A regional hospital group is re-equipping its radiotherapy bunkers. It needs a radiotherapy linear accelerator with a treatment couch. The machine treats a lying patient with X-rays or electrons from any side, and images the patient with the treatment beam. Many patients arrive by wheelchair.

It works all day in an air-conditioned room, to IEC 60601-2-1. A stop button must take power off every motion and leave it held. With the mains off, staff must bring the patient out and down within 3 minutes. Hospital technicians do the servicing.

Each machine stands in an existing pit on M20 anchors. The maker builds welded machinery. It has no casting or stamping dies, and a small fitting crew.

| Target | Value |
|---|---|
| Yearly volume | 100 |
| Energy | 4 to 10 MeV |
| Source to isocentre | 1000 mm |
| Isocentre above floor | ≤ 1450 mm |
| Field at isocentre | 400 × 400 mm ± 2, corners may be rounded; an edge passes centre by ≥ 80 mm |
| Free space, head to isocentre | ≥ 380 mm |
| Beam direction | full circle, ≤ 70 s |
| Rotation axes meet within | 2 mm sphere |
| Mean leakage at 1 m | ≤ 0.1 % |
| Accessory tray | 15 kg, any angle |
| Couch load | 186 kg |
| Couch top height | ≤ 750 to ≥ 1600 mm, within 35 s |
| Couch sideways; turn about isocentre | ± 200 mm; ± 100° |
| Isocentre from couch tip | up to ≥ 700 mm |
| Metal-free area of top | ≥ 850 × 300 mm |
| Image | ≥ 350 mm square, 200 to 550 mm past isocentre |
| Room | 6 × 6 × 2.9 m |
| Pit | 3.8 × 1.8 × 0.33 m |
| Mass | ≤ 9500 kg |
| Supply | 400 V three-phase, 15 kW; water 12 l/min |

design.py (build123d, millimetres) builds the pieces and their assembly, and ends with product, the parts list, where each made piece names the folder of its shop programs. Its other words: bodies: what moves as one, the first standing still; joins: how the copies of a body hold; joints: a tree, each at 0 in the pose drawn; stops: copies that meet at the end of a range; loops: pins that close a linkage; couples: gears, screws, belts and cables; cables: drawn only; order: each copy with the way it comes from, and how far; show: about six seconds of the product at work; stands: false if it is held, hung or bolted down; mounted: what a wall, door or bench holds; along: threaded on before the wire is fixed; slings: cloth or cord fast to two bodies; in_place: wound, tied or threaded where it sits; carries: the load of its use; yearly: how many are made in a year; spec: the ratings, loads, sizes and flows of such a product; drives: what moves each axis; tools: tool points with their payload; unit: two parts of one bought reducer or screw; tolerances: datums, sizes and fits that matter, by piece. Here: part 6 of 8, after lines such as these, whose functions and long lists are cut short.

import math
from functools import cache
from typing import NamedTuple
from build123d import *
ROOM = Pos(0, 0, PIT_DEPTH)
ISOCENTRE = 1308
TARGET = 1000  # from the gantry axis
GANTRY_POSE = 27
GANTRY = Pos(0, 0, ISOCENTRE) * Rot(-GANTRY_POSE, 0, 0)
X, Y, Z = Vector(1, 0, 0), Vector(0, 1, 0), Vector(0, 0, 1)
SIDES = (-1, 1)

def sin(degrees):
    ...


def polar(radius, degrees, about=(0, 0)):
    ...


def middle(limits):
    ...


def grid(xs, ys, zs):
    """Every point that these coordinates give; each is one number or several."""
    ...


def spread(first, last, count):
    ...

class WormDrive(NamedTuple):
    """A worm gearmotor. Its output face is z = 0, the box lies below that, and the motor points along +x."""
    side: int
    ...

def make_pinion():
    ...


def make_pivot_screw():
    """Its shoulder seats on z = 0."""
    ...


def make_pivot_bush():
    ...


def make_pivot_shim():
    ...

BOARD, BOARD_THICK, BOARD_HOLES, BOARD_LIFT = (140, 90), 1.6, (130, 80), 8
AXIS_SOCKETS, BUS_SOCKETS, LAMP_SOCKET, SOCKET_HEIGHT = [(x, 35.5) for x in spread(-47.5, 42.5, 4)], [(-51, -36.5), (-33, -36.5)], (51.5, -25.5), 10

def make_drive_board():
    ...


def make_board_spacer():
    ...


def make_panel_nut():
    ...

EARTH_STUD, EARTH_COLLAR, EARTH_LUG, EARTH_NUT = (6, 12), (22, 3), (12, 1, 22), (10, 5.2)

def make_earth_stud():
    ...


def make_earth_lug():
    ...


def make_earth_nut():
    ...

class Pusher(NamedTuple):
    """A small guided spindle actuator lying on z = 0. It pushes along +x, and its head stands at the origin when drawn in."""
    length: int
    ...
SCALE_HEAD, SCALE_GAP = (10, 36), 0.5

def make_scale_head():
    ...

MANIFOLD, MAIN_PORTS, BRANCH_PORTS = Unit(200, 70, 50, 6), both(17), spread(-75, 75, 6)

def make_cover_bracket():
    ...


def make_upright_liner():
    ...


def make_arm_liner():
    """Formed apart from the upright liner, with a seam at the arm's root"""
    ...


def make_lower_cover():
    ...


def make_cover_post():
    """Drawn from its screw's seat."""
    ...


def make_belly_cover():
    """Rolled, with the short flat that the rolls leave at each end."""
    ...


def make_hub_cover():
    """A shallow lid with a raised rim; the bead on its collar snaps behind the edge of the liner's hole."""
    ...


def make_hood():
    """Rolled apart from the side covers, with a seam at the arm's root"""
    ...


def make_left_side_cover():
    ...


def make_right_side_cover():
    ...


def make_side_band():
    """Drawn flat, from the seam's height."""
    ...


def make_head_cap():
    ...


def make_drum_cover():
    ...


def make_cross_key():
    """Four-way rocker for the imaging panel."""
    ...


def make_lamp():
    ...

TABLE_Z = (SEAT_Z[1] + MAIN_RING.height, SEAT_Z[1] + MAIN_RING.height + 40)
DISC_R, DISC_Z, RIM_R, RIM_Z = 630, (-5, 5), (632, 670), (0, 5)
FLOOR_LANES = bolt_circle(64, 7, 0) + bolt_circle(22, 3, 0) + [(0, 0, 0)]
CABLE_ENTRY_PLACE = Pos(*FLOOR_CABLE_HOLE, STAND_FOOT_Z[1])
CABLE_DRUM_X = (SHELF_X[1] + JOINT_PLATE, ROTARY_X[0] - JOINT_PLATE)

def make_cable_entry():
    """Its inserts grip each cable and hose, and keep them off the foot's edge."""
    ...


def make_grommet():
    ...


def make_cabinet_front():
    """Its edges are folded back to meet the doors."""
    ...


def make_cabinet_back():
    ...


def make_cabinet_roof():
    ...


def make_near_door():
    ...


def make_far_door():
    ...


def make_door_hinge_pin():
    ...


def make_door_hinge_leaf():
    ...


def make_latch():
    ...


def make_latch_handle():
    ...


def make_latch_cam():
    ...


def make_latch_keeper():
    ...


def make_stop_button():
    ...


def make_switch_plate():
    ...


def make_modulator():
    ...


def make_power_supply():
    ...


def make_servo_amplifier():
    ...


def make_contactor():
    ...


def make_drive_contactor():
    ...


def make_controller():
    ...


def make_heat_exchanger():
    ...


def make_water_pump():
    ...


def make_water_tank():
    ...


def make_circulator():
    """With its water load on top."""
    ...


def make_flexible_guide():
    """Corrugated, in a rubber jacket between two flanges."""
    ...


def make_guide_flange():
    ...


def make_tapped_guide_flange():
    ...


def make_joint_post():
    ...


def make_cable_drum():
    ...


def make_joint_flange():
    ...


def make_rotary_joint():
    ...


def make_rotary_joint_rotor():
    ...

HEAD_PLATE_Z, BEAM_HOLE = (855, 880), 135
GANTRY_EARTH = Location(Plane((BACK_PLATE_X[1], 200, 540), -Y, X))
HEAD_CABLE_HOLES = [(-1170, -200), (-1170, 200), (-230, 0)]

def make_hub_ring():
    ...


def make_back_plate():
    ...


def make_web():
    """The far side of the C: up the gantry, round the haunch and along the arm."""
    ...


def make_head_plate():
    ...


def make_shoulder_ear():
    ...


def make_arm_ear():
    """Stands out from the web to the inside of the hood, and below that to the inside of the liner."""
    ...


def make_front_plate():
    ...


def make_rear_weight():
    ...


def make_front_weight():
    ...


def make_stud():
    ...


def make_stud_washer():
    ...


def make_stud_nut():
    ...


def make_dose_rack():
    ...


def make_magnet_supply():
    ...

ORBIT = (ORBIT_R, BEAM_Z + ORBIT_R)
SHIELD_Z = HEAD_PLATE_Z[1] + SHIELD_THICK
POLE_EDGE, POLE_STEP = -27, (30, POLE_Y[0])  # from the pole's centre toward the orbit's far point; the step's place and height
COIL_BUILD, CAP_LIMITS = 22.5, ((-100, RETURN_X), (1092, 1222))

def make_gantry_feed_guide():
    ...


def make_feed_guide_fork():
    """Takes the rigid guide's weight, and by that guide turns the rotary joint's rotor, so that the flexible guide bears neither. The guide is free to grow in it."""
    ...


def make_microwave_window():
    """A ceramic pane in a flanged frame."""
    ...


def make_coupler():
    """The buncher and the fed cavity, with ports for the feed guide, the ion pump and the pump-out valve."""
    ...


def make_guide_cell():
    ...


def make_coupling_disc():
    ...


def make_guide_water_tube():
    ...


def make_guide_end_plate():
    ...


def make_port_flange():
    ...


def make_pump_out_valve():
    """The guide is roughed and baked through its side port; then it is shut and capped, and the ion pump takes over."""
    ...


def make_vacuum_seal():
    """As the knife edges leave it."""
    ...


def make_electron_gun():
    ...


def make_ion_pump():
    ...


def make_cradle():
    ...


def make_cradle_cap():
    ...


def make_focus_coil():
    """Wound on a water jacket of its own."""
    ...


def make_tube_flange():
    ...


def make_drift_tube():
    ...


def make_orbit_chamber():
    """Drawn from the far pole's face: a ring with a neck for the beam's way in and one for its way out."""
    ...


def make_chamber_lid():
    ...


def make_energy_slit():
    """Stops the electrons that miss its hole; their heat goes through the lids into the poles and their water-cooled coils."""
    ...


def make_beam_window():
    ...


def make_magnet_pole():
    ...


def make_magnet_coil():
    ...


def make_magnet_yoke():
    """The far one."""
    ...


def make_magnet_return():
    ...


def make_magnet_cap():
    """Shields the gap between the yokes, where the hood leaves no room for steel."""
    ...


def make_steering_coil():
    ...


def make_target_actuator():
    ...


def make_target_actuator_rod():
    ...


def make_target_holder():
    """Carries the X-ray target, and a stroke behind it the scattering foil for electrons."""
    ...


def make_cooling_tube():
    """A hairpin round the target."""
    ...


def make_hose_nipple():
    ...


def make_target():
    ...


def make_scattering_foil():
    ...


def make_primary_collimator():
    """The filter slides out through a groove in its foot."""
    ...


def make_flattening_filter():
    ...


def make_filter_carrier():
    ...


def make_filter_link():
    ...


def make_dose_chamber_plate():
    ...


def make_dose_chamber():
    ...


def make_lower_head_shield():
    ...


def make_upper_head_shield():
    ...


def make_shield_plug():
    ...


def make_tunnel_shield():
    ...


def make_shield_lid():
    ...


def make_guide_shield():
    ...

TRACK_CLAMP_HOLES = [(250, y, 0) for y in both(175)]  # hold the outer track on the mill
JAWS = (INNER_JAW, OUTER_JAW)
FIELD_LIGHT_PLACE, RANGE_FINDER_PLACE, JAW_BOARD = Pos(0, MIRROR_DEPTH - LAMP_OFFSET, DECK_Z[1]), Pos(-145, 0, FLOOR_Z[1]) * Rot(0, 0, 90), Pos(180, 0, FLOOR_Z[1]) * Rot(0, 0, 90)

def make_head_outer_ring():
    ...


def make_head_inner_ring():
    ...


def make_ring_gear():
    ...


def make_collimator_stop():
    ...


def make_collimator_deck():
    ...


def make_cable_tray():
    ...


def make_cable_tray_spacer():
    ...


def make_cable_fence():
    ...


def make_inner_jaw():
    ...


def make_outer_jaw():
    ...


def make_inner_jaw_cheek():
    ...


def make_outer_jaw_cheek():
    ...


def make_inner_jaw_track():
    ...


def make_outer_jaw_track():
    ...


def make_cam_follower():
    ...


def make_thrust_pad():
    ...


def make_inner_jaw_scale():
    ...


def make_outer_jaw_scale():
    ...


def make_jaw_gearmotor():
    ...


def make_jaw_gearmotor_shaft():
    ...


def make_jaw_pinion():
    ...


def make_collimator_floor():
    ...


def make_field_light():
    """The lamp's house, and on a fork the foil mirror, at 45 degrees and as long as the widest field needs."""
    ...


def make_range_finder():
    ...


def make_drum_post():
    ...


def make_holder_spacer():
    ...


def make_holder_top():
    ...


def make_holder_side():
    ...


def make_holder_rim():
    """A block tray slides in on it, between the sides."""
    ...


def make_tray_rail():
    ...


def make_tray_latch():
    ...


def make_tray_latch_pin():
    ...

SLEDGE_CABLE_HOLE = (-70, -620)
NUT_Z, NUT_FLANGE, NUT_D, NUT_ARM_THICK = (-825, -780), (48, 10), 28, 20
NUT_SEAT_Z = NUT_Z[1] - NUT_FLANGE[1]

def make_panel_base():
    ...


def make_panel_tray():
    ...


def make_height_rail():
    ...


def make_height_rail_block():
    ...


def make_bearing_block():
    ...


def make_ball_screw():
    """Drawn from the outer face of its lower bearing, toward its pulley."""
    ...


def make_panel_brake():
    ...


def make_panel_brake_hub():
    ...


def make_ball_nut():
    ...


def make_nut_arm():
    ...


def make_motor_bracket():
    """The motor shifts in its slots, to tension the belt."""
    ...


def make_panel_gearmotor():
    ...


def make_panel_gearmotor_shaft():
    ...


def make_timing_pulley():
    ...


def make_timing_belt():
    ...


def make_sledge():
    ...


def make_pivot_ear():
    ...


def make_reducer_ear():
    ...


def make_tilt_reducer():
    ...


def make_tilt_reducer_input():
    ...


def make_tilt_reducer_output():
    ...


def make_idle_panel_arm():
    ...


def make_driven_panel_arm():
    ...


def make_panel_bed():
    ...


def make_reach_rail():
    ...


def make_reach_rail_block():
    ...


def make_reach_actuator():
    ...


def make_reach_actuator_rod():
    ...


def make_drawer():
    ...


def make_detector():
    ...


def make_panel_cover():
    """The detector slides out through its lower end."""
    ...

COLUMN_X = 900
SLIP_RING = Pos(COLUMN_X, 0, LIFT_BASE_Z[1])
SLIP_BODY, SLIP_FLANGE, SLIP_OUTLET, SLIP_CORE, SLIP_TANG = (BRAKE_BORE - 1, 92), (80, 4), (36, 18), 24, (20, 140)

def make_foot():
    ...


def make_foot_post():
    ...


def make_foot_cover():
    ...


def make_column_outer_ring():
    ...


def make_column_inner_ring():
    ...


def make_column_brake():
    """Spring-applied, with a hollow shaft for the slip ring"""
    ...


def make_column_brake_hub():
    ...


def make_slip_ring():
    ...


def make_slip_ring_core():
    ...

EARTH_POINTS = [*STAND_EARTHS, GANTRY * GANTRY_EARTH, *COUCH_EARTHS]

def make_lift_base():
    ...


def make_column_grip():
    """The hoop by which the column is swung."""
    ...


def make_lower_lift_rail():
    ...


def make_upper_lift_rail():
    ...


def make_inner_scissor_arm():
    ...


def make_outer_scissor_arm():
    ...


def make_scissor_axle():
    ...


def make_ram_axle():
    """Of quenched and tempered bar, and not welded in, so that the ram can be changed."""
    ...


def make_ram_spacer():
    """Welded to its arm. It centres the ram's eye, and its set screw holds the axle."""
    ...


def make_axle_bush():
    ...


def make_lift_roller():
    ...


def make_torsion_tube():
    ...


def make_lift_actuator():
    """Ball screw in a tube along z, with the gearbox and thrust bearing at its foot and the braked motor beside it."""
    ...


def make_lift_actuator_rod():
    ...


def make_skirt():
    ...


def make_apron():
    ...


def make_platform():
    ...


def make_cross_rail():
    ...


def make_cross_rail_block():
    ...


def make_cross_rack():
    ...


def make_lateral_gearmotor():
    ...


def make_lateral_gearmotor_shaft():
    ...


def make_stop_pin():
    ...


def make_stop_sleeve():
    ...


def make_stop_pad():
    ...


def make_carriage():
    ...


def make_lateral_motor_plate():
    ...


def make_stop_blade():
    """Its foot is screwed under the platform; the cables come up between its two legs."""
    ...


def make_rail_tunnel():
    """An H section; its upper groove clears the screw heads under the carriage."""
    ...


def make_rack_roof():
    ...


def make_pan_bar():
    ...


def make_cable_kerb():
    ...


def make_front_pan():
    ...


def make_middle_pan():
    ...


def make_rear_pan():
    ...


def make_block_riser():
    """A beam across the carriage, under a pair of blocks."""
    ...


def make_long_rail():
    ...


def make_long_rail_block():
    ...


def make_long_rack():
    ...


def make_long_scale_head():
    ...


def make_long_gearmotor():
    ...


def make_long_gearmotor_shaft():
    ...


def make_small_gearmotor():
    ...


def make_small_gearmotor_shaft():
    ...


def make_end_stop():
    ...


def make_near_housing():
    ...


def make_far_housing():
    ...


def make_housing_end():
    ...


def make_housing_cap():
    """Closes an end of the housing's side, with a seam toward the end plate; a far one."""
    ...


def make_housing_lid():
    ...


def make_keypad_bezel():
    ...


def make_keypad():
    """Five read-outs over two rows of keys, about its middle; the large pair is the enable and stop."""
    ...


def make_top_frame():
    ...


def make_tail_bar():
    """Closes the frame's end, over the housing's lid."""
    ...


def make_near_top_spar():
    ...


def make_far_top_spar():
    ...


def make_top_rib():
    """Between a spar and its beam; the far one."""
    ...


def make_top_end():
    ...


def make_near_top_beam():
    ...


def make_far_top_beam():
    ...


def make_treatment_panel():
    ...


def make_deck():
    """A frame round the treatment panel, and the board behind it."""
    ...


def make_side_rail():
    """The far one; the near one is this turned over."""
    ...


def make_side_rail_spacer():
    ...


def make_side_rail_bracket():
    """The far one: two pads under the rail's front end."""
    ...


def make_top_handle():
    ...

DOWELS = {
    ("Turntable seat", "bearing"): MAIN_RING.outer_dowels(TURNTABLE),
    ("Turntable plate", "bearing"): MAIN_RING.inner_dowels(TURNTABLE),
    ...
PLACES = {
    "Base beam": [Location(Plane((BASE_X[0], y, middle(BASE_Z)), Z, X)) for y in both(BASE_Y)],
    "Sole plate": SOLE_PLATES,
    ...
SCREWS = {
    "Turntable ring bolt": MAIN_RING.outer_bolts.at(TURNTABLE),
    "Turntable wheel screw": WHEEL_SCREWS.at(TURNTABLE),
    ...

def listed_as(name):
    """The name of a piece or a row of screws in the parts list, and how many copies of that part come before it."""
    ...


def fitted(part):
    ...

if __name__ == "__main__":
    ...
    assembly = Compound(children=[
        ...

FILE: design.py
        ROOM * PLACES["Circulator"][0] * make_circulator(),  # Circulator-1
        *[ROOM * place * make_flexible_guide() for place in PLACES["Flexible guide"]],  # Flexible guide
        *[ROOM * place * make_guide_flange() for place in PLACES["Guide flange"]],  # Guide flange
        *[ROOM * place * make_tapped_guide_flange() for place in PLACES["Tapped guide flange"]],  # Tapped guide flange
        *[ROOM * place * make_joint_post() for place in PLACES["Joint post"]],  # Joint post
        *[ROOM * place * make_cable_drum() for place in PLACES["Cable drum"]],  # Cable drum
        *[ROOM * place * make_joint_flange() for place in PLACES["Joint flange"]],  # Joint flange
        ROOM * PLACES["Rotary joint"][0] * make_rotary_joint(),  # Rotary joint-1
        ROOM * PLACES["Rotary joint rotor"][0] * make_rotary_joint_rotor(),  # Rotary joint rotor-1
        ROOM * PLACES["Modulator"][0] * make_modulator(),  # Modulator-1
        *[ROOM * place * make_water_pump() for place in PLACES["Water pump"]],  # Water pump
        *[ROOM * place * make_water_tank() for place in PLACES["Water tank"]],  # Water tank
        *[ROOM * place * make_heat_exchanger() for place in PLACES["Heat exchanger"]],  # Heat exchanger
        ROOM * PLACES["Switch plate"][0] * make_switch_plate(),  # Switch plate-1
        ROOM * PLACES["Contactor"][0] * make_contactor(),  # Contactor-1
        ROOM * PLACES["Drive contactor"][0] * make_drive_contactor(),  # Drive contactor-1
        ROOM * PLACES["Power supply"][0] * make_power_supply(),  # Power supply-1
        ROOM * PLACES["Controller"][0] * make_controller(),  # Controller-1
        *[ROOM * place * make_servo_amplifier() for place in PLACES["Servo amplifier"]],  # Servo amplifier
        ROOM * PLACES["Cabinet front"][0] * make_cabinet_front(),  # Cabinet front-1
        ROOM * PLACES["Cabinet back"][0] * make_cabinet_back(),  # Cabinet back-1
        ROOM * PLACES["Cabinet roof"][0] * make_cabinet_roof(),  # Cabinet roof-1
        ROOM * PLACES["Cable entry"][0] * make_cable_entry(),  # Cable entry-1
        *[ROOM * place * make_grommet() for place in PLACES["Grommet"]],  # Grommet
        *[ROOM * place * make_earth_stud() for place in PLACES["Earth stud"]],  # Earth stud
        *[ROOM * place * make_earth_lug() for place in PLACES["Earth lug"]],  # Earth lug
        *[ROOM * place * make_earth_nut() for place in PLACES["Earth nut"]],  # Earth nut
        ROOM * PLACES["Near door"][0] * make_near_door(),  # Near door-1
        ROOM * PLACES["Far door"][0] * make_far_door(),  # Far door-1
        *[ROOM * place * make_door_hinge_pin() for place in PLACES["Door hinge pin"]],  # Door hinge pin
        *[ROOM * place * make_door_hinge_leaf() for place in PLACES["Door hinge leaf"]],  # Door hinge leaf
        *[ROOM * place * make_latch() for place in PLACES["Latch"]],  # Latch
        *[ROOM * place * make_latch_handle() for place in PLACES["Latch handle"]],  # Latch handle
        *[ROOM * place * make_latch_cam() for place in PLACES["Latch cam"]],  # Latch cam
        *[ROOM * place * make_latch_keeper() for place in PLACES["Latch keeper"]],  # Latch keeper
        *[ROOM * place * make_stop_button() for place in PLACES["Stop button"]],  # Stop button
        *[ROOM * place * make_panel_nut() for place in PLACES["Panel nut"]],  # Panel nut
        ROOM * PLACES["Hub ring"][0] * make_hub_ring(),  # Hub ring-1
        ROOM * PLACES["Back plate"][0] * make_back_plate(),  # Back plate-1
        *[ROOM * place * make_web() for place in PLACES["Web"]],  # Web
        ROOM * PLACES["Head plate"][0] * make_head_plate(),  # Head plate-1
        *[ROOM * place * make_shoulder_ear() for place in PLACES["Shoulder ear"]],  # Shoulder ear
        *[ROOM * place * make_arm_ear() for place in PLACES["Arm ear"]],  # Arm ear
        *[ROOM * place * make_rear_weight() for place in PLACES["Rear weight"]],  # Rear weight
        ROOM * PLACES["Front plate"][0] * make_front_plate(),  # Front plate-1
        *[ROOM * place * make_front_weight() for place in PLACES["Front weight"]],  # Front weight
        *[ROOM * place * make_stud() for place in PLACES["Stud"]],  # Stud
        *[ROOM * place * make_stud_washer() for place in PLACES["Stud washer"]],  # Stud washer
        *[ROOM * place * make_stud_nut() for place in PLACES["Stud nut"]],  # Stud nut
        *[ROOM * place * make_dose_rack() for place in PLACES["Dose rack"]],  # Dose rack
        *[ROOM * place * make_magnet_supply() for place in PLACES["Magnet supply"]],  # Magnet supply
        *[ROOM * place * make_drive_board() for place in PLACES["Drive board"]],  # Drive board
        *[ROOM * place * make_board_spacer() for place in PLACES["Board spacer"]],  # Board spacer
        *[ROOM * place * make_cover_bracket() for place in PLACES["Cover bracket"]],  # Cover bracket
        ROOM * PLACES["Upright liner"][0] * make_upright_liner(),  # Upright liner-1
        ROOM * PLACES["Arm liner"][0] * make_arm_liner(),  # Arm liner-1
        ROOM * PLACES["Lower cover"][0] * make_lower_cover(),  # Lower cover-1
        *[ROOM * place * make_cover_post() for place in PLACES["Cover post"]],  # Cover post
        ROOM * PLACES["Hood"][0] * make_hood(),  # Hood-1
        ROOM * PLACES["Left side cover"][0] * make_left_side_cover(),  # Left side cover-1
        ROOM * PLACES["Right side cover"][0] * make_right_side_cover(),  # Right side cover-1
        *[ROOM * place * make_side_band() for place in PLACES["Side band"]],  # Side band
        ROOM * PLACES["Belly cover"][0] * make_belly_cover(),  # Belly cover-1
        ROOM * PLACES["Head cap"][0] * make_head_cap(),  # Head cap-1
        *[ROOM * place * make_hub_cover() for place in PLACES["Hub cover"]],  # Hub cover
        *[ROOM * place * make_cross_key() for place in PLACES["Cross key"]],  # Cross key
        *[ROOM * place * make_lamp() for place in PLACES["Lamp"]],  # Lamp
        *[ROOM * place * make_gantry_feed_guide() for place in PLACES["Gantry feed guide"]],  # Gantry feed guide
        ROOM * PLACES["Feed guide fork"][0] * make_feed_guide_fork(),  # Feed guide fork-1
        *[ROOM * place * make_microwave_window() for place in PLACES["Microwave window"]],  # Microwave window
        ROOM * PLACES["Coupler"][0] * make_coupler(),  # Coupler-1
        *[ROOM * place * make_guide_cell() for place in PLACES["Guide cell"]],  # Guide cell
        *[ROOM * place * make_coupling_disc() for place in PLACES["Coupling disc"]],  # Coupling disc
        *[ROOM * place * make_guide_water_tube() for place in PLACES["Guide water tube"]],  # Guide water tube
        *[ROOM * place * make_guide_end_plate() for place in PLACES["Guide end plate"]],  # Guide end plate
        *[ROOM * place * make_port_flange() for place in PLACES["Port flange"]],  # Port flange
        *[ROOM * place * make_pump_out_valve() for place in PLACES["Pump-out valve"]],  # Pump-out valve
        *[ROOM * place * make_vacuum_seal() for place in PLACES["Vacuum seal"]],  # Vacuum seal
        *[ROOM * place * make_electron_gun() for place in PLACES["Electron gun"]],  # Electron gun
        *[ROOM * place * make_ion_pump() for place in PLACES["Ion pump"]],  # Ion pump
        *[ROOM * place * make_cradle() for place in PLACES["Cradle"]],  # Cradle
        *[ROOM * place * make_cradle_cap() for place in PLACES["Cradle cap"]],  # Cradle cap
        *[ROOM * place * make_focus_coil() for place in PLACES["Focus coil"]],  # Focus coil
        *[ROOM * place * make_tube_flange() for place in PLACES["Tube flange"]],  # Tube flange
        *[ROOM * place * make_drift_tube() for place in PLACES["Drift tube"]],  # Drift tube
        ROOM * PLACES["Orbit chamber"][0] * make_orbit_chamber(),  # Orbit chamber-1
        *[ROOM * place * make_chamber_lid() for place in PLACES["Chamber lid"]],  # Chamber lid
        ROOM * PLACES["Energy slit"][0] * make_energy_slit(),  # Energy slit-1
        ROOM * PLACES["Beam window"][0] * make_beam_window(),  # Beam window-1
        *[ROOM * place * make_magnet_pole() for place in PLACES["Magnet pole"]],  # Magnet pole
        *[ROOM * place * make_magnet_coil() for place in PLACES["Magnet coil"]],  # Magnet coil
        *[ROOM * place * make_magnet_yoke() for place in PLACES["Magnet yoke"]],  # Magnet yoke
        ROOM * PLACES["Magnet return"][0] * make_magnet_return(),  # Magnet return-1
        *[ROOM * place * make_magnet_cap() for place in PLACES["Magnet cap"]],  # Magnet cap
        *[ROOM * place * make_steering_coil() for place in PLACES["Steering coil"]],  # Steering coil
        *[ROOM * place * make_target_actuator() for place in PLACES["Target actuator"]],  # Target actuator
        *[ROOM * place * make_target_actuator_rod() for place in PLACES["Target actuator rod"]],  # Target actuator rod
        ROOM * PLACES["Target holder"][0] * make_target_holder(),  # Target holder-1
        ROOM * PLACES["Target"][0] * make_target(),  # Target-1
        *[ROOM * place * make_scattering_foil() for place in PLACES["Scattering foil"]],  # Scattering foil
        ROOM * PLACES["Primary collimator"][0] * make_primary_collimator(),  # Primary collimator-1
        *[ROOM * place * make_hose_nipple() for place in PLACES["Hose nipple"]],  # Hose nipple
        ROOM * PLACES["Cooling tube"][0] * make_cooling_tube(),  # Cooling tube-1
        ROOM * PLACES["Flattening filter"][0] * make_flattening_filter(),  # Flattening filter-1
        ROOM * PLACES["Filter carrier"][0] * make_filter_carrier(),  # Filter carrier-1
        ROOM * PLACES["Filter link"][0] * make_filter_link(),  # Filter link-1
        ROOM * PLACES["Dose chamber plate"][0] * make_dose_chamber_plate(),  # Dose chamber plate-1
        *[ROOM * place * make_dose_chamber() for place in PLACES["Dose chamber"]],  # Dose chamber
        ROOM * PLACES["Lower head shield"][0] * make_lower_head_shield(),  # Lower head shield-1
        ROOM * PLACES["Upper head shield"][0] * make_upper_head_shield(),  # Upper head shield-1
        *[ROOM * place * make_shield_lid() for place in PLACES["Shield lid"]],  # Shield lid
        ROOM * PLACES["Shield plug"][0] * make_shield_plug(),  # Shield plug-1
        ROOM * PLACES["Tunnel shield"][0] * make_tunnel_shield(),  # Tunnel shield-1
        *[ROOM * place * make_scale_head() for place in PLACES["Scale head"]],  # Scale head
        *[ROOM * place * make_guide_shield() for place in PLACES["Guide shield"]],  # Guide shield
        *[ROOM * place * make_head_outer_ring() for place in PLACES["Head outer ring"]],  # Head outer ring
        *[ROOM * place * make_head_inner_ring() for place in PLACES["Head inner ring"]],  # Head inner ring
        ROOM * PLACES["Small gearmotor"][0] * make_small_gearmotor(),  # Small gearmotor-1
        ROOM * PLACES["Small gearmotor shaft"][0] * make_small_gearmotor_shaft(),  # Small gearmotor shaft-1
        *[ROOM * place * make_pinion() for place in PLACES["Pinion"]],  # Pinion
        ROOM * PLACES["Collimator deck"][0] * make_collimator_deck(),  # Collimator deck-1
        ROOM * PLACES["Cable tray"][0] * make_cable_tray(),  # Cable tray-1
        *[ROOM * place * make_cable_tray_spacer() for place in PLACES["Cable tray spacer"]],  # Cable tray spacer
        ROOM * PLACES["Cable fence"][0] * make_cable_fence(),  # Cable fence-1
        *[ROOM * place * make_collimator_stop() for place in PLACES["Collimator stop"]],  # Collimator stop
        ROOM * PLACES["Ring gear"][0] * make_ring_gear(),  # Ring gear-1
        *[ROOM * place * make_inner_jaw() for place in PLACES["Inner jaw"]],  # Inner jaw
        *[ROOM * place * make_outer_jaw() for place in PLACES["Outer jaw"]],  # Outer jaw
        *[ROOM * place * make_inner_jaw_cheek() for place in PLACES["Inner jaw cheek"]],  # Inner jaw cheek
        *[ROOM * place * make_outer_jaw_cheek() for place in PLACES["Outer jaw cheek"]],  # Outer jaw cheek
        *[ROOM * place * make_cam_follower() for place in PLACES["Cam follower"]],  # Cam follower
        *[ROOM * place * make_thrust_pad() for place in PLACES["Thrust pad"]],  # Thrust pad
        *[ROOM * place * make_inner_jaw_scale() for place in PLACES["Inner jaw scale"]],  # Inner jaw scale
        *[ROOM * place * make_outer_jaw_scale() for place in PLACES["Outer jaw scale"]],  # Outer jaw scale
        *[ROOM * place * make_inner_jaw_track() for place in PLACES["Inner jaw track"]],  # Inner jaw track
        *[ROOM * place * make_outer_jaw_track() for place in PLACES["Outer jaw track"]],  # Outer jaw track
        *[ROOM * place * make_jaw_gearmotor() for place in PLACES["Jaw gearmotor"]],  # Jaw gearmotor
        *[ROOM * place * make_jaw_gearmotor_shaft() for place in PLACES["Jaw gearmotor shaft"]],  # Jaw gearmotor shaft
        *[ROOM * place * make_jaw_pinion() for place in PLACES["Jaw pinion"]],  # Jaw pinion
        ROOM * PLACES["Collimator floor"][0] * make_collimator_floor(),  # Collimator floor-1
        *[ROOM * place * make_field_light() for place in PLACES["Field light"]],  # Field light
        *[ROOM * place * make_range_finder() for place in PLACES["Range finder"]],  # Range finder
        *[ROOM * place * make_drum_post() for place in PLACES["Drum post"]],  # Drum post
        ROOM * PLACES["Drum cover"][0] * make_drum_cover(),  # Drum cover-1
        *[ROOM * place * make_holder_spacer() for place in PLACES["Holder spacer"]],  # Holder spacer
        ROOM * PLACES["Holder top"][0] * make_holder_top(),  # Holder top-1
        *[ROOM * place * make_holder_side() for place in PLACES["Holder side"]],  # Holder side
        ROOM * PLACES["Holder rim"][0] * make_holder_rim(),  # Holder rim-1
        *[ROOM * place * make_tray_rail() for place in PLACES["Tray rail"]],  # Tray rail
        *[ROOM * place * make_tray_latch() for place in PLACES["Tray latch"]],  # Tray latch
        *[ROOM * place * make_tray_latch_pin() for place in PLACES["Tray latch pin"]],  # Tray latch pin
        ROOM * PLACES["Panel base"][0] * make_panel_base(),  # Panel base-1
        ROOM * PLACES["Panel tray"][0] * make_panel_tray(),  # Panel tray-1
        *[ROOM * place * make_height_rail() for place in PLACES["Height rail"]],  # Height rail
        *[ROOM * place * make_height_rail_block() for place in PLACES["Height rail block"]],  # Height rail block
        *[ROOM * place * make_bearing_block() for place in PLACES["Bearing block"]],  # Bearing block
        *[ROOM * place * make_ball_screw() for place in PLACES["Ball screw"]],  # Ball screw
        ROOM * PLACES["Ball nut"][0] * make_ball_nut(),  # Ball nut-1
        *[ROOM * place * make_panel_brake() for place in PLACES["Panel brake"]],  # Panel brake
        *[ROOM * place * make_panel_brake_hub() for place in PLACES["Panel brake hub"]],  # Panel brake hub
        ROOM * PLACES["Nut arm"][0] * make_nut_arm(),  # Nut arm-1
        *[ROOM * place * make_motor_bracket() for place in PLACES["Motor bracket"]],  # Motor bracket
        *[ROOM * place * make_panel_gearmotor() for place in PLACES["Panel gearmotor"]],  # Panel gearmotor
        *[ROOM * place * make_panel_gearmotor_shaft() for place in PLACES["Panel gearmotor shaft"]],  # Panel gearmotor shaft
        *[ROOM * place * make_timing_pulley() for place in PLACES["Timing pulley"]],  # Timing pulley
        *[ROOM * place * make_timing_belt() for place in PLACES["Timing belt"]],  # Timing belt
        ROOM * PLACES["Sledge"][0] * make_sledge(),  # Sledge-1
        ROOM * PLACES["Pivot ear"][0] * make_pivot_ear(),  # Pivot ear-1
        ROOM * PLACES["Reducer ear"][0] * make_reducer_ear(),  # Reducer ear-1
        *[ROOM * place * make_pivot_screw() for place in PLACES["Pivot screw"]],  # Pivot screw
        *[ROOM * place * make_pivot_bush() for place in PLACES["Pivot bush"]],  # Pivot bush
        *[ROOM * place * make_pivot_shim() for place in PLACES["Pivot shim"]],  # Pivot shim
        *[ROOM * place * make_tilt_reducer() for place in PLACES["Tilt reducer"]],  # Tilt reducer
        *[ROOM * place * make_tilt_reducer_input() for place in PLACES["Tilt reducer input"]],  # Tilt reducer input
        *[ROOM * place * make_tilt_reducer_output() for place in PLACES["Tilt reducer output"]],  # Tilt reducer output
        ROOM * PLACES["Idle panel arm"][0] * make_idle_panel_arm(),  # Idle panel arm-1
        ROOM * PLACES["Driven panel arm"][0] * make_driven_panel_arm(),  # Driven panel arm-1
        ROOM * PLACES["Panel bed"][0] * make_panel_bed(),  # Panel bed-1
        *[ROOM * place * make_reach_rail() for place in PLACES["Reach rail"]],  # Reach rail
        *[ROOM * place * make_reach_rail_block() for place in PLACES["Reach rail block"]],  # Reach rail block
        *[ROOM * place * make_reach_actuator() for place in PLACES["Reach actuator"]],  # Reach actuator
        *[ROOM * place * make_reach_actuator_rod() for place in PLACES["Reach actuator rod"]],  # Reach actuator rod
        ROOM * PLACES["Drawer"][0] * make_drawer(),  # Drawer-1
        ROOM * PLACES["Detector"][0] * make_detector(),  # Detector-1
        ROOM * PLACES["Panel cover"][0] * make_panel_cover(),  # Panel cover-1
        ROOM * PLACES["Foot"][0] * make_foot(),  # Foot-1
        *[ROOM * place * make_foot_post() for place in PLACES["Foot post"]],  # Foot post
        ROOM * PLACES["Foot cover"][0] * make_foot_cover(),  # Foot cover-1
        ROOM * PLACES["Column outer ring"][0] * make_column_outer_ring(),  # Column outer ring-1
        ROOM * PLACES["Column inner ring"][0] * make_column_inner_ring(),  # Column inner ring-1
        ROOM * PLACES["Column brake"][0] * make_column_brake(),  # Column brake-1
        ROOM * PLACES["Column brake hub"][0] * make_column_brake_hub(),  # Column brake hub-1
        *[ROOM * place * make_slip_ring() for place in PLACES["Slip ring"]],  # Slip ring
        *[ROOM * place * make_slip_ring_core() for place in PLACES["Slip ring core"]],  # Slip ring core
        ROOM * PLACES["Lift base"][0] * make_lift_base(),  # Lift base-1
        ROOM * PLACES["Column grip"][0] * make_column_grip(),  # Column grip-1
        *[ROOM * place * make_lower_lift_rail() for place in PLACES["Lower lift rail"]],  # Lower lift rail
        *[ROOM * place * make_upper_lift_rail() for place in PLACES["Upper lift rail"]],  # Upper lift rail
        *[ROOM * place * make_inner_scissor_arm() for place in PLACES["Inner scissor arm"]],  # Inner scissor arm
        *[ROOM * place * make_outer_scissor_arm() for place in PLACES["Outer scissor arm"]],  # Outer scissor arm
        *[ROOM * place * make_scissor_axle() for place in PLACES["Scissor axle"]],  # Scissor axle
        *[ROOM * place * make_ram_axle() for place in PLACES["Ram axle"]],  # Ram axle
        *[ROOM * place * make_ram_spacer() for place in PLACES["Ram spacer"]],  # Ram spacer
        *[ROOM * place * make_torsion_tube() for place in PLACES["Torsion tube"]],  # Torsion tube
        *[ROOM * place * make_axle_bush() for place in PLACES["Axle bush"]],  # Axle bush
        *[ROOM * place * make_lift_roller() for place in PLACES["Lift roller"]],  # Lift roller
        ROOM * PLACES["Lift actuator"][0] * make_lift_actuator(),  # Lift actuator-1
        ROOM * PLACES["Lift actuator rod"][0] * make_lift_actuator_rod(),  # Lift actuator rod-1
        ROOM * PLACES["Skirt"][0] * make_skirt(),  # Skirt-1
        ROOM * PLACES["Platform"][0] * make_platform(),  # Platform-1
        *[ROOM * place * make_apron() for place in PLACES["Apron"]],  # Apron
        *[ROOM * place * make_cross_rail() for place in PLACES["Cross rail"]],  # Cross rail
        *[ROOM * place * make_cross_rail_block() for place in PLACES["Cross rail block"]],  # Cross rail block
        ROOM * PLACES["Cross rack"][0] * make_cross_rack(),  # Cross rack-1
        *[ROOM * place * make_stop_pin() for place in PLACES["Stop pin"]],  # Stop pin
        ROOM * PLACES["Carriage"][0] * make_carriage(),  # Carriage-1
        ROOM * PLACES["Lateral motor plate"][0] * make_lateral_motor_plate(),  # Lateral motor plate-1
        ROOM * PLACES["Stop blade"][0] * make_stop_blade(),  # Stop blade-1
        *[ROOM * place * make_rail_tunnel() for place in PLACES["Rail tunnel"]],  # Rail tunnel
        ROOM * PLACES["Rack roof"][0] * make_rack_roof(),  # Rack roof-1
        *[ROOM * place * make_pan_bar() for place in PLACES["Pan bar"]],  # Pan bar
        ROOM * PLACES["Front pan"][0] * make_front_pan(),  # Front pan-1
        ROOM * PLACES["Middle pan"][0] * make_middle_pan(),  # Middle pan-1
        ROOM * PLACES["Rear pan"][0] * make_rear_pan(),  # Rear pan-1
        ROOM * PLACES["Cable kerb"][0] * make_cable_kerb(),  # Cable kerb-1
        ROOM * PLACES["Lateral gearmotor"][0] * make_lateral_gearmotor(),  # Lateral gearmotor-1
        ROOM * PLACES["Lateral gearmotor shaft"][0] * make_lateral_gearmotor_shaft(),  # Lateral gearmotor shaft-1
        *[ROOM * place * make_block_riser() for place in PLACES["Block riser"]],  # Block riser
        *[ROOM * place * make_long_rail_block() for place in PLACES["Long rail block"]],  # Long rail block
        *[ROOM * place * make_long_rail() for place in PLACES["Long rail"]],  # Long rail
        ROOM * PLACES["Long rack"][0] * make_long_rack(),  # Long rack-1
        ROOM * PLACES["Long scale head"][0] * make_long_scale_head(),  # Long scale head-1
        ROOM * PLACES["Long gearmotor"][0] * make_long_gearmotor(),  # Long gearmotor-1
        ROOM * PLACES["Long gearmotor shaft"][0] * make_long_gearmotor_shaft(),  # Long gearmotor shaft-1
        *[ROOM * place * make_end_stop() for place in PLACES["End stop"]],  # End stop
        *[ROOM * place * make_stop_pad() for place in PLACES["Stop pad"]],  # Stop pad
        *[ROOM * place * make_stop_sleeve() for place in PLACES["Stop sleeve"]],  # Stop sleeve
        ROOM * PLACES["Near housing"][0] * make_near_housing(),  # Near housing-1
        ROOM * PLACES["Far housing"][0] * make_far_housing(),  # Far housing-1
        *[ROOM * place * make_housing_end() for place in PLACES["Housing end"]],  # Housing end
        *[ROOM * place * make_housing_cap() for place in PLACES["Housing cap"]],  # Housing cap
        *[ROOM * place * make_housing_lid() for place in PLACES["Housing lid"]],  # Housing lid
        *[ROOM * place * make_keypad_bezel() for place in PLACES["Keypad bezel"]],  # Keypad bezel
        *[ROOM * place * make_keypad() for place in PLACES["Keypad"]],  # Keypad
        ROOM * PLACES["Top frame"][0] * make_top_frame(),  # Top frame-1
        *[ROOM * place * make_tail_bar() for place in PLACES["Tail bar"]],  # Tail bar
        *[ROOM * place * make_near_top_spar() for place in PLACES["Near top spar"]],  # Near top spar
        *[ROOM * place * make_far_top_spar() for place in PLACES["Far top spar"]],  # Far top spar
        *[ROOM * place * make_top_rib() for place in PLACES["Top rib"]],  # Top rib
        *[ROOM * place * make_top_end() for place in PLACES["Top end"]],  # Top end
        ROOM * PLACES["Near top beam"][0] * make_near_top_beam(),  # Near top beam-1
        ROOM * PLACES["Far top beam"][0] * make_far_top_beam(),  # Far top beam-1
        ROOM * PLACES["Deck"][0] * make_deck(),  # Deck-1
        *[ROOM * place * make_treatment_panel() for place in PLACES["Treatment panel"]],  # Treatment panel
        *[ROOM * place * make_side_rail() for place in PLACES["Side rail"]],  # Side rail
        *[ROOM * place * make_side_rail_spacer() for place in PLACES["Side rail spacer"]],  # Side rail spacer
        *[ROOM * place * make_side_rail_bracket() for place in PLACES["Side rail bracket"]],  # Side rail bracket
        *[ROOM * place * make_top_handle() for place in PLACES["Top handle"]],  # Top handle
        *fitted("Main ring bolt"),  # Main ring bolt
        *fitted("Pillar bolt"),  # Pillar bolt
        *fitted("Turntable motor screw"),  # Turntable motor screw
        *fitted("Hanger screw"),  # Hanger screw
        *fitted("Levelling screw"),  # Levelling screw
        *fitted("Jack screw"),  # Jack screw
        *fitted("Limiter screw"),  # Limiter screw
        *fitted("Floor disc screw"),  # Floor disc screw
        *fitted("Floor rim screw"),  # Floor rim screw
        *fitted("Foot bolt"),  # Foot bolt
        *fitted("Anchor bolt"),  # Anchor bolt
        *fitted("Gantry motor screw"),  # Gantry motor screw
        *fitted("Motor plate screw"),  # Motor plate screw
        *fitted("Small unit screw"),  # Small unit screw
        *fitted("Door switch screw"),  # Door switch screw
        *fitted("Large unit screw"),  # Large unit screw
        *fitted("Unit screw"),  # Unit screw
        *fitted("Short flange screw"),  # Short flange screw
        *fitted("Joint screw"),  # Joint screw
        *fitted("Plate screw"),  # Plate screw
        *fitted("Flange screw"),  # Flange screw
        *fitted("Modulator bolt"),  # Modulator bolt
        *fitted("Switch plate screw"),  # Switch plate screw
        *fitted("Cable entry screw"),  # Cable entry screw
        *fitted("Cabinet screw"),  # Cabinet screw
        *fitted("Latch screw"),  # Latch screw
        *fitted("Hub bolt"),  # Hub bolt
        *fitted("Frame screw"),  # Frame screw
        *fitted("Board screw"),  # Board screw
        *fitted("Bracket screw"),  # Bracket screw
        *fitted("Liner screw"),  # Liner screw
        *fitted("Cover screw"),  # Cover screw
        *fitted("Window screw"),  # Window screw
        *fitted("Beam line screw"),  # Beam line screw
        *fitted("Focus coil screw"),  # Focus coil screw
        *fitted("Magnet screw"),  # Magnet screw
        *fitted("Yoke screw"),  # Yoke screw
        *fitted("Shield lid bolt"),  # Shield lid bolt
        *fitted("Actuator screw"),  # Actuator screw
        *fitted("Target holder screw"),  # Target holder screw
        *fitted("Filter link screw"),  # Filter link screw
        *fitted("Dose chamber screw"),  # Dose chamber screw
        *fitted("Shield bolt"),  # Shield bolt
        *fitted("Head ring bolt"),  # Head ring bolt
        *fitted("Collimator motor screw"),  # Collimator motor screw
        *fitted("Pinion screw"),  # Pinion screw
        *fitted("Track screw"),  # Track screw
        *fitted("Jaw motor screw"),  # Jaw motor screw
        *fitted("Jaw pinion screw"),  # Jaw pinion screw
        *fitted("Cable tray screw"),  # Cable tray screw
        *fitted("Cable fence screw"),  # Cable fence screw
        *fitted("Drum post screw"),  # Drum post screw
        *fitted("Holder bolt"),  # Holder bolt
        *fitted("Holder top screw"),  # Holder top screw
        *fitted("Holder rim screw"),  # Holder rim screw
        *fitted("Tray rail screw"),  # Tray rail screw
        *fitted("Tray stop screw"),  # Tray stop screw
        *fitted("Panel brake screw"),  # Panel brake screw
        *fitted("Panel drive screw"),  # Panel drive screw
        *fitted("Height block screw"),  # Height block screw
        *fitted("Bearing block screw"),  # Bearing block screw
        *fitted("Ball nut screw"),  # Ball nut screw
        *fitted("Nut arm screw"),  # Nut arm screw
        *fitted("Panel motor screw"),  # Panel motor screw
        *fitted("Pulley screw"),  # Pulley screw
        *fitted("Reducer screw"),  # Reducer screw
        *fitted("Reducer output screw"),  # Reducer output screw
        *fitted("Bed screw"),  # Bed screw
        *fitted("Reach rail screw"),  # Reach rail screw
        *fitted("Drawer screw"),  # Drawer screw
        *fitted("Detector screw"),  # Detector screw
        *fitted("Column ring bolt"),  # Column ring bolt
        *fitted("Column brake screw"),  # Column brake screw
        *fitted("Foot cover screw"),  # Foot cover screw
        *fitted("Lift base bolt"),  # Lift base bolt
        *fitted("Brake hub screw"),  # Brake hub screw
        *fitted("Slip ring screw"),  # Slip ring screw
        *fitted("Ram axle screw"),  # Ram axle screw
        *fitted("Lower rail screw"),  # Lower rail screw
        *fitted("Upper rail screw"),  # Upper rail screw
        *fitted("Cross rail screw"),  # Cross rail screw
        *fitted("Slide drive screw"),  # Slide drive screw
        *fitted("Lateral motor screw"),  # Lateral motor screw
        *fitted("Rack roof screw"),  # Rack roof screw
        *fitted("Pan screw"),  # Pan screw
        *fitted("Kerb screw"),  # Kerb screw
        *fitted("Blade screw"),  # Blade screw
        *fitted("Long guide screw"),  # Long guide screw
        *fitted("Long rail screw"),  # Long rail screw
        *fitted("Bezel screw"),  # Bezel screw
        *fitted("Housing screw"),  # Housing screw
        *fitted("Rib foot screw"),  # Rib foot screw
        *fitted("Rib end screw"),  # Rib end screw
        *fitted("Rib screw"),  # Rib screw
        *fitted("Side rail screw"),  # Side rail screw
        *fitted("Handle screw"),  # Handle screw
        *fitted("Deck screw"),  # Deck screw
    ])

# ---------------------------------------------------------------- the product

STEEL, STRONG_STEEL, SHEET_STEEL, BRONZE = "mild steel S235", "structural steel S355", "steel DC01", "phosphor bronze"
STAINLESS, ALUMINIUM, SHEET_ALUMINIUM = "stainless steel 304", "aluminium 6061-T6", "aluminium 5052-H32"
WHITE, GREY, BLACK, DARK, FRAME_PAINT, ZINC = "#eceaf0 paint", "#b4b1c4 paint", "#141418 paint", "dark grey paint", "#8b9096 paint", "zinc steel"
CABINET_PAINT, FLOOR_PAINT, ANODISED = "#bdbccd paint", "#9a9aa3 paint", "black anodised aluminium"
WHITE_PLASTIC, GREY_PLASTIC, IVORY, LILAC = "#eceaf0 plastic", "#b4b1c4 plastic", "#e2e2e0 plastic", "#cfc9e6 plastic"


def made(material, finish):
    return {"material": material, "finish": finish}


def bought(name, grams, finish="steel", threads=(), material="steel"):
    return {"bought": name, "grams": grams, "finish": finish, "material": material, **({"threads": threads} if threads else {})}


def tungsten(name, grams, threads):
    return bought(f"{name}, {TUNGSTEN}", grams, "steel", threads, "tungsten alloy")

def some(name, first, last):
    part, before = listed_as(name)
    return [f"{part}-{before + k}" for k in range(first, last + 1)]


def every(*names):
    return [copy for name in names for copy in some(name, 1, len(PLACES[name] if name in PLACES else SCREWS[name].seats))]


def way_of(place):
    return Plane(place).z_dir


def in_room(point):
    return ROOM.position + Vector(point)


def joined(how, one, others):
    return [[one, other, how] for other in others]


def hinge(name, on, moves, place, **more):
    return {"name": name, "type": "hinge", "on": on, "moves": moves, "at": in_room(place.position), "axis": way_of(place), **more}


def slide(name, on, moves, at, axis, travel, **more):
    return {"name": name, "type": "slide", "on": on, "moves": moves, "at": in_room(at), "axis": axis, "range": travel, **more}


def drive(joint, fixed, moving, brake=True, **ratings):
    return {"joint": joint, "by": [fixed, moving], "brake": brake, **ratings}


def put(copies, way=None, travel=300):
    """A step of assembly: these copies, or all of that piece, come from that way or along that path."""
    route = {} if way is None else {"path": way} if isinstance(way, list) else {"from": way, "travel": travel}
    return {"put": every(copies) if isinstance(copies, str) else copies, **route}


def group(name, way, travel, *steps):
    return [{"group": name, "steps": list(steps)}, put(["@" + name], way, travel)]


def drive_in(name, first=1, last=None, then=()):
    """The steps that put these screws in, one for each direction; then is the rest of their way out of a closed place."""
    row, ways = SCREWS[name], {}
    for copy, seat in list(zip(every(name), row.seats))[first - 1:last]:
        ways.setdefault(tuple(round(v, 5) for v in way_of(seat)), []).append(copy)
    return [put(copies, [Vector(way) * (row.length + 5), *then] if then else way, row.length + 5) for way, copies in ways.items()]


def earth(k):
    return [f"Earth {part}-{k}" for part in ("stud", "lug", "nut")]


def dowels(host, locate="bearing"):
    k = list(DOWELS).index((host, locate))
    return some("Dowel", 2 * k + 1, 2 * k + 2)


def board(k):
    return [f"Drive board-{k}", *some("Board spacer", 4 * k - 3, 4 * k)]


def fit_board(k, screws):
    way = way_of(PLACES["Drive board"][k - 1])
    return [put(some("Board spacer", 4 * k - 3, 4 * k), way, 30), put([f"Drive board-{k}"], way, 30), *drive_in(screws)]


MAIN_BEARING = "four-point slewing bearing 800 x 590 x 70, preloaded and sealed"
MAIN_MOTOR = "helical-worm gear motor, servo 230 V 750 W, 400:1, 400 N m, with keyed shaft, spring-applied brake 5 N m, encoder and rotary limit switches"
CHAIN = "roller chain 16B-1, {} links"
GANTRY_LOCK = "weld-in index bolt 35, stroke 27, that locks at both ends, with position switch 24 V"
TRAY_PLUNGER = "sprung index plunger M10, pin 5, stroke 6, with position switch 24 V"
SLIP_RING_UNIT = "capsule slip ring 59 x 92: 7 ways 250 V 15 A, earth, 12 ways for signals"
HOLDING_BRAKE = "permanent-magnet power-off brake 24 V, 2.5 N m, bore 12 with flat, with encoder and CAN node"
TUNGSTEN = "tungsten heavy alloy ASTM B777 class 3, 18 g/cm3"  # from the sinter works, ground to size
ROTARY_JOINT = "rotary waveguide joint WR284, gas tight, CPR284G flanges with gaskets"
DOOR_HINGE, DOOR_LATCH = "weld-on hinge 16 x 100 with 110 degree stop", "quarter-turn latch with key-locked T-handle and sprung detent"
UP, OUT = way_of(GANTRY), way_of(GANTRY * Rot(-90, 0, 0))  # toward the head, and toward the far flank
TARGET_ACTUATOR = "guided linear actuator, stroke 60, 24 V DC motor 6 W, 100 N, self-locking, with potentiometer and end switches"
HEAD_BEARING = "four-point slewing bearing 680 x 560 x 45, preloaded and sealed"
JAW_GEARMOTOR = "planetary gear motor 42, 24 V DC 15 W, 700:1, 10 N m, with keyed shaft 12, brake and encoder"
HARD_PIN = "hardened dowel pin ISO 8734, 12 x 45"
JAW_NAMES = ["inner jaw 1", "inner jaw 2", "outer jaw 1", "outer jaw 2"]
HEIGHT_GUIDE, REACH_GUIDE = "profile rail size 20 x 720 with two blocks", "profile rail size 15 x 450 with two blocks"
BALL_SCREW, TILT_REDUCER = "ball screw 16 x 10 with flanged nut", "cycloidal reducer size 90, 100:1, 250 N m"
PANEL_GEARMOTOR = "planetary gear motor 24 V DC 60 W, 25:1, 3 N m, with brake and encoder"
REACH_ACTUATOR = "linear actuator, stroke 290, 24 V DC motor 20 W, 400 N, self-locking, with encoder and end switches"
COLUMN_BEARING = "four-point slewing bearing 440 x 300 x 70, sealed"
COLUMN_BRAKE = "spring-applied hollow-shaft tooth brake 24 V 80 W, 1000 N m, with angle encoder"
LIFT_ACTUATOR = "ball screw linear actuator 45 kN, screw 40 x 10 with safety nut, stroke 510, bushed eyes 50, 230 V 1.1 kW servo motor, 25:1, brake and encoder"
CROSS_GUIDE, LONG_GUIDE = "roller profile rail size 30 x 610 with preloaded block, 1060 N m static", "profile rail size 25 x 1719, tapped from below, with two blocks"
SMALL_MOTOR = "worm gear motor 24 V DC 40 W, 300:1, 20 N m, with keyed shaft, release clutch, brake and encoder"


def round_the_guide(name, side, *away, first=1):
    """The screws of a feed guide's flange come in from its two sides."""
    return [step for k, way in enumerate(SIDES) for step in drive_in(name, first + 5 * k, first + 5 * k + 4, then=[110 * way * side, *away])]


def fit_earth(k):
    way = way_of(EARTH_POINTS[k - 1])
    return [put([f"Earth lug-{k}"], way, 15), put([f"Earth nut-{k}"], way, 15)]


def fit_door(k, name, out):
    return [*group(name, out, 100, put(name), *[put([f"Door hinge pin-{n}", f"Door hinge leaf-{n}"], -X) for n in (2 * k - 1, 2 * k)],
                   put([f"Earth stud-{k + 1}"], -out, 30), *fit_earth(k + 1), put([f"Stop button-{k}"], out), put([f"Latch-{k}", f"Latch handle-{k}"], out),
                   put(some("Panel nut", 2 * k - 1, 2 * k), -out)),
            put([f"Latch cam-{k}"], [-25 * out, 300 * Z, -900 * X]), *drive_in("Latch screw", k, k, then=[-15 * out, 300 * Z, -900 * X])]


def jaw_copy(k):
    return every("Inner jaw", "Outer jaw")[k - 1]


def jaw_cheeks(k):
    return every("Inner jaw cheek", "Outer jaw cheek")[2 * k - 2:2 * k]


def jaw_scale_copy(k):
    return every("Inner jaw scale", "Outer jaw scale")[k - 1]


def jaw_pair(kind, first):
    """Two jaws get their cheeks and followers, and the tracks close over them with the motors."""
    axes, steps = [way_of(place) for place in PLACES[kind + " jaw"]], []
    for k, axis in enumerate(axes, first):
        steps += group(JAW_NAMES[k - 1], None if k == first else -UP, 200, put([jaw_copy(k)]),
                       *[step for side, cheek in zip(SIDES, jaw_cheeks(k))
                         for step in group(cheek, side * axis, 300, put([cheek]), put(some("Thrust pad", 4 * k - 2 + side, 4 * k - 1 + side), side * axis, 20))],
                       put([jaw_scale_copy(k)], -axis, 20),
                       put(some("Cam follower", 4 * k - 3, 4 * k - 2), -axis), put(some("Cam follower", 4 * k - 1, 4 * k), axis))
    for k, axis in enumerate(axes, first):
        steps += group(JAW_NAMES[k - 1] + " track", axis, 100, put([f"{kind} jaw track-{k - first + 1}"]), put([f"Scale head-{k + 1}"], axis, 50),
                       put([f"Jaw gearmotor-{k}", f"Jaw gearmotor shaft-{k}"], axis, 50), *drive_in("Jaw motor screw", 2 * k - 1, 2 * k),
                       put([f"Jaw pinion-{k}"], -axis, 50), *drive_in("Jaw pinion screw", k, k))
    return group(kind + " jaws", -UP, 300, *steps)


def fit_pulley(k, way):
    return [put([f"Timing pulley-{k}"], way, 60), *drive_in("Pulley screw", k, k)]


def fit_brake(k, way):
    return [put([f"Panel brake-{k}", f"Panel brake hub-{k}"], way, 100), *drive_in("Panel brake screw", 2 * k - 1, 2 * k)]


def fit_motor(k, way, shaft):
    """A panel motor gets its bracket and pulley aside, and comes from that way."""
    return group(f"panel motor {k}", way, 200, put([f"Panel gearmotor-{k}", f"Panel gearmotor shaft-{k}"]), put([f"Motor bracket-{k}"], shaft, 60),
                 *drive_in("Panel motor screw", 2 * k - 1, 2 * k), *fit_pulley(2 * k - 1, shaft))


def inner_frame(k, way):
    """The lower (1) or upper (2) inner scissor frame is welded aside."""
    return group(f"inner frame {k}", way, 200, put([f"Inner scissor arm-{2 * k - 1}"]), put(some("Torsion tube", 2 * k - 1, 2 * k), Y), put([f"Inner scissor arm-{2 * k}"], Y),
                 put(some("Ram spacer", 2 * k - 1, 2 * k), Z, 100))


def fit_ram_axle(k):
    return [put([f"Ram axle-{k}"], Y, 550), *drive_in("Ram axle screw", 2 * k - 1, 2 * k)]


def outer_frame(k, way):
    return group(f"outer frame {k}", way, 300, put([f"Scissor axle-{k}"]), put([f"Outer scissor arm-{2 * k - 1}"], -Y), put([f"Outer scissor arm-{2 * k}"], Y),
                 put(some("Pivot bush", 4 * k - 2, 4 * k - 1), Y, 40), put(some("Pivot bush", 4 * k, 4 * k + 1), -Y, 40))


# ---------------------------------------------------------------- cables and hoses

POWER, SIGNAL, EARTH, COLD, WARM = "black rubber", "grey plastic", "#7fa82a plastic", "#2a5caa plastic", "#a8322a plastic"
ON_GANTRY = ("gantry", "target slide", "collimator", "sledge", "panel", "detector")
DOOR_LANE, WINDOW_LANE, REAR_LANE, PIT_LANE, BEAM_LANE = -532, 235, -2174, -280, 101  # y, z, x, z, y
SLOT_LANES, COIL_LEADS, TUNNEL_LANES = (0.5, -12, 12, 13), (1045, 1063), (SHIELD_Z + 18, SHIELD_Z + 30)
WOUND_R, WOUND_PITCH, WOUND_LANES = 120, 80, [ISOCENTRE + 115 + 30 * k for k in range(6)]


def cable(d, finish, *legs):
    """Each leg is a body and the corners that it holds, those on the gantry in its own frame; corners are rounded to four diameters."""
    bodies, corners = zip(*[(body, in_room((GANTRY * Pos(point)).position if body in ON_GANTRY else point)) for body, *points in legs for point in points])
    runs = [b - a for a, b in zip(corners, corners[1:])]
    through = [[bodies[0], corners[0], runs[0].normalized()]]
    for body, corner, before, after in zip(bodies[1:], corners[1:], runs, runs[1:]):
        cut = min(4 * d, 0.48 * before.length, 0.48 * after.length)
        through += [[body, corner + side * cut * run.normalized(), run.normalized()] for side, run in zip(SIDES, (before, after))]
    return {"d": d, "finish": finish, "through": through + [[bodies[-1], corners[-1], runs[-1].normalized()]]}


def lead(place, point, way, length=28):
    """A cable's end on a part at that place, and the corner straight out from it."""
    return [(place * Pos(Vector(point) + way * out)).position for out in (0, length)]


def terminal(unit, place, offset=0, length=28):
    return lead(place, (4 - unit.length / 2, offset, unit.height + 6), -X, length)


def socket(place, at, length=28):
    return lead(place, (*at, BOARD_LIFT + BOARD_THICK + SOCKET_HEIGHT), Z, length)


def motor_end(motor, place):
    if isinstance(motor, WormDrive):
        return lead(place, (motor.side / 2 + motor.motor_length, motor.offset, -motor.depth / 2), X, 40)[::-1]
    return (lead(place, (-10 - motor.length, 0, motor.height / 2), -X) if isinstance(motor, Pusher) else lead(place, (0, 0, -motor.length), -Z))[::-1]


def floor_hole(k, top, bottom):
    """Down through the stand's foot, in one of eleven places."""
    x, y, _ = (CABLE_ENTRY_PLACE * Pos(FLOOR_LANES[k])).position
    return [(x, y, top), (x, y, bottom)]


def down_from(start, x):
    """From a terminal down the switch plate, and in through the cheek's window."""
    out = start[1]
    turn = [(out.X, DOOR_LANE, out.Z - 50)] if abs(out.X - x) > 100 else []
    return [*start, *turn, (x, DOOR_LANE, out.Z - 50), (x, DOOR_LANE, WINDOW_LANE), (x, -160, WINDOW_LANE)]


def to_couch(k, start, x):
    """Through the pit, up the turntable's axis, and under the disc into the foot's slot; the fourth cable rides on the third."""
    y, up, under_disc = SLOT_LANES[k], 8 * (k // 3), middle((TABLE_Z[1], DISC_Z[0]))
    return [("ground", *down_from(start, x), *floor_hole((4, 5, 6, 10)[k], WINDOW_LANE, PIT_LANE + up), *grid((-900, -160), y - 110, PIT_LANE + up), (-up, y, PIT_LANE + up)),
            ("turntable", (-up, y, under_disc + up), (555 - up, y, under_disc + up), (555 - up, y, 40 + up))]


def to_the_slip_ring(y, z=40):
    return (COLUMN_X - SLIP_TANG[0] / 2, y, z)


def from_the_slip_ring(turn):
    return lead(SLIP_RING * Rot(0, 0, turn), (SLIP_OUTLET[0] / 2, 0, 11), X, 60)


def manifold_port(place, k, length=40):
    """Of a branch: supply and return by turns."""
    return lead(place, (BRANCH_PORTS[k], -MANIFOLD.width / 2, MANIFOLD.height / 2), -Y, length)


def manifold_main(place, k, length):
    return lead(place, (-MANIFOLD.length / 2, MAIN_PORTS[k], MANIFOLD.height / 2), -X, length)


def manifold_plug(place, offset=0):
    return lead(place, (MANIFOLD.length / 2, offset, MANIFOLD.height / 2), X, 40)


def on_the_coil(y, z):
    """A point on the straight face of one of the magnet's coils."""
    return (sum(ORBIT) + (POLE_EDGE - COIL_BUILD) / sin(45) - z, y, z)


def to_the_coil(side, k):
    """Through the plug's tunnel and up between the yokes: the hose (0) or the lead (1)."""
    return [*grid((-340, -200), side * 63, TUNNEL_LANES[k]), *grid((-150, -95), side * 48, TUNNEL_LANES[k]), (-40, side * 48, COIL_LEADS[k]), on_the_coil(side * 48, COIL_LEADS[k])]


def scale_plug(k, way=1):
    """From the side of a jaw's scale head, toward the deck."""
    return lead(JAWS[k // 2].tracks[k % 2] * JAWS[k // 2].scale_head, (-SCALE_HEAD[0] / 2, way, SCALE_HEAD[1] - 4), -X, 30)


def through_the_track(start, end, side):
    """Along x through a clamping hole of an outer track."""
    below, y, _ = TRACK_CLAMP_HOLES[side > 0]
    return grid((start, end), y, TARGET - below)


def wound(k, y):
    """From the stand at y, three loose turns side by side round the cable drum; they open and close by the gantry's 380 degrees."""
    first = CABLE_DRUM_X[0] + 18 + k * WOUND_PITCH / len(WOUND_LANES)
    turns = [(x, 90 - 30 * n) for n, x in enumerate(spread(first, first + 3 * WOUND_PITCH, 37))]
    return [("ground", (first, y, WOUND_LANES[k]), *[(x, *polar(WOUND_R, a, (0, ISOCENTRE))) for x, a in turns[:18]]),
            ("gantry", *[(x, *polar(WOUND_R, a + GANTRY_POSE)) for x, a in turns[18:]])]


def lug(k, length=20):
    """A wire's end in the lug of that earth point."""
    return lead(GANTRY_EARTH if k == 5 else EARTH_POINTS[k - 1], (EARTH_LUG[2], 0, EARTH_COLLAR[1] + 2.5), X, length)


def along_the_guide(side, k, end_x):
    """Up through the head plate in one of six places, then between the guide and its shields."""
    (x, y), z = polar(15, 60 * k, HEAD_CABLE_HOLES[side > 0]), HEAD_PLATE_Z[1] + 24 + 12 * k
    return [(x, y, 790), (x, y, z), (x + 60, side * BEAM_LANE, z), (end_x, side * BEAM_LANE, z)]


def through_the_shield(k, y, drop=10):
    """On from the near lane, and down beside the target to the collimator."""
    x, z = HEAD_CABLE_HOLES[-1][0] - 4, SHIELD_Z + (14, 20, 23)[k - 1]
    return [*along_the_guide(-1, k, -425), (-425, -BEAM_LANE, z - 24), (-370, -52, z), (x, -52, z), (x, y, z), (x, y, HEAD_PLATE_Z[0] - drop)]


def to_the_sledge(k, start):
    """From behind the panel's base through a hanging loop and the tray's slot to the sledge's front."""
    y, slot, (hole_y, hole_z) = -54 + 8 * k, -17 + 7 * k, polar(7, 90 * k, SLEDGE_CABLE_HOLE)
    (x, _, z), under_nut = start[-1], NUT_SEAT_Z - NUT_ARM_THICK - 9
    return [("gantry", *start, (x, y, z), (x, y, -980)),
            ("sledge", (-904, y, -980), (-904, y, under_nut), (-904, slot, under_nut), (-872 + 6 * k, slot, under_nut), (-872 + 6 * k, hole_y, under_nut), (-863, hole_y, hole_z), (-822, hole_y, hole_z))]


def over_the_tilt_hinge(y):
    return [("sledge", (-772, y, -590), (-778, y, -450)), ("panel", (-735, y, -450))]


def round_the_jaws(at, side, k=0):
    """From the jaws' board along the floor's edge to the other side."""
    start, y = socket(JAW_BOARD, at), side * (245 + 7 * k)
    return [*start, (start[1].X, side * 150, 630), (start[1].X, y, 630), (-145, y, 630)]
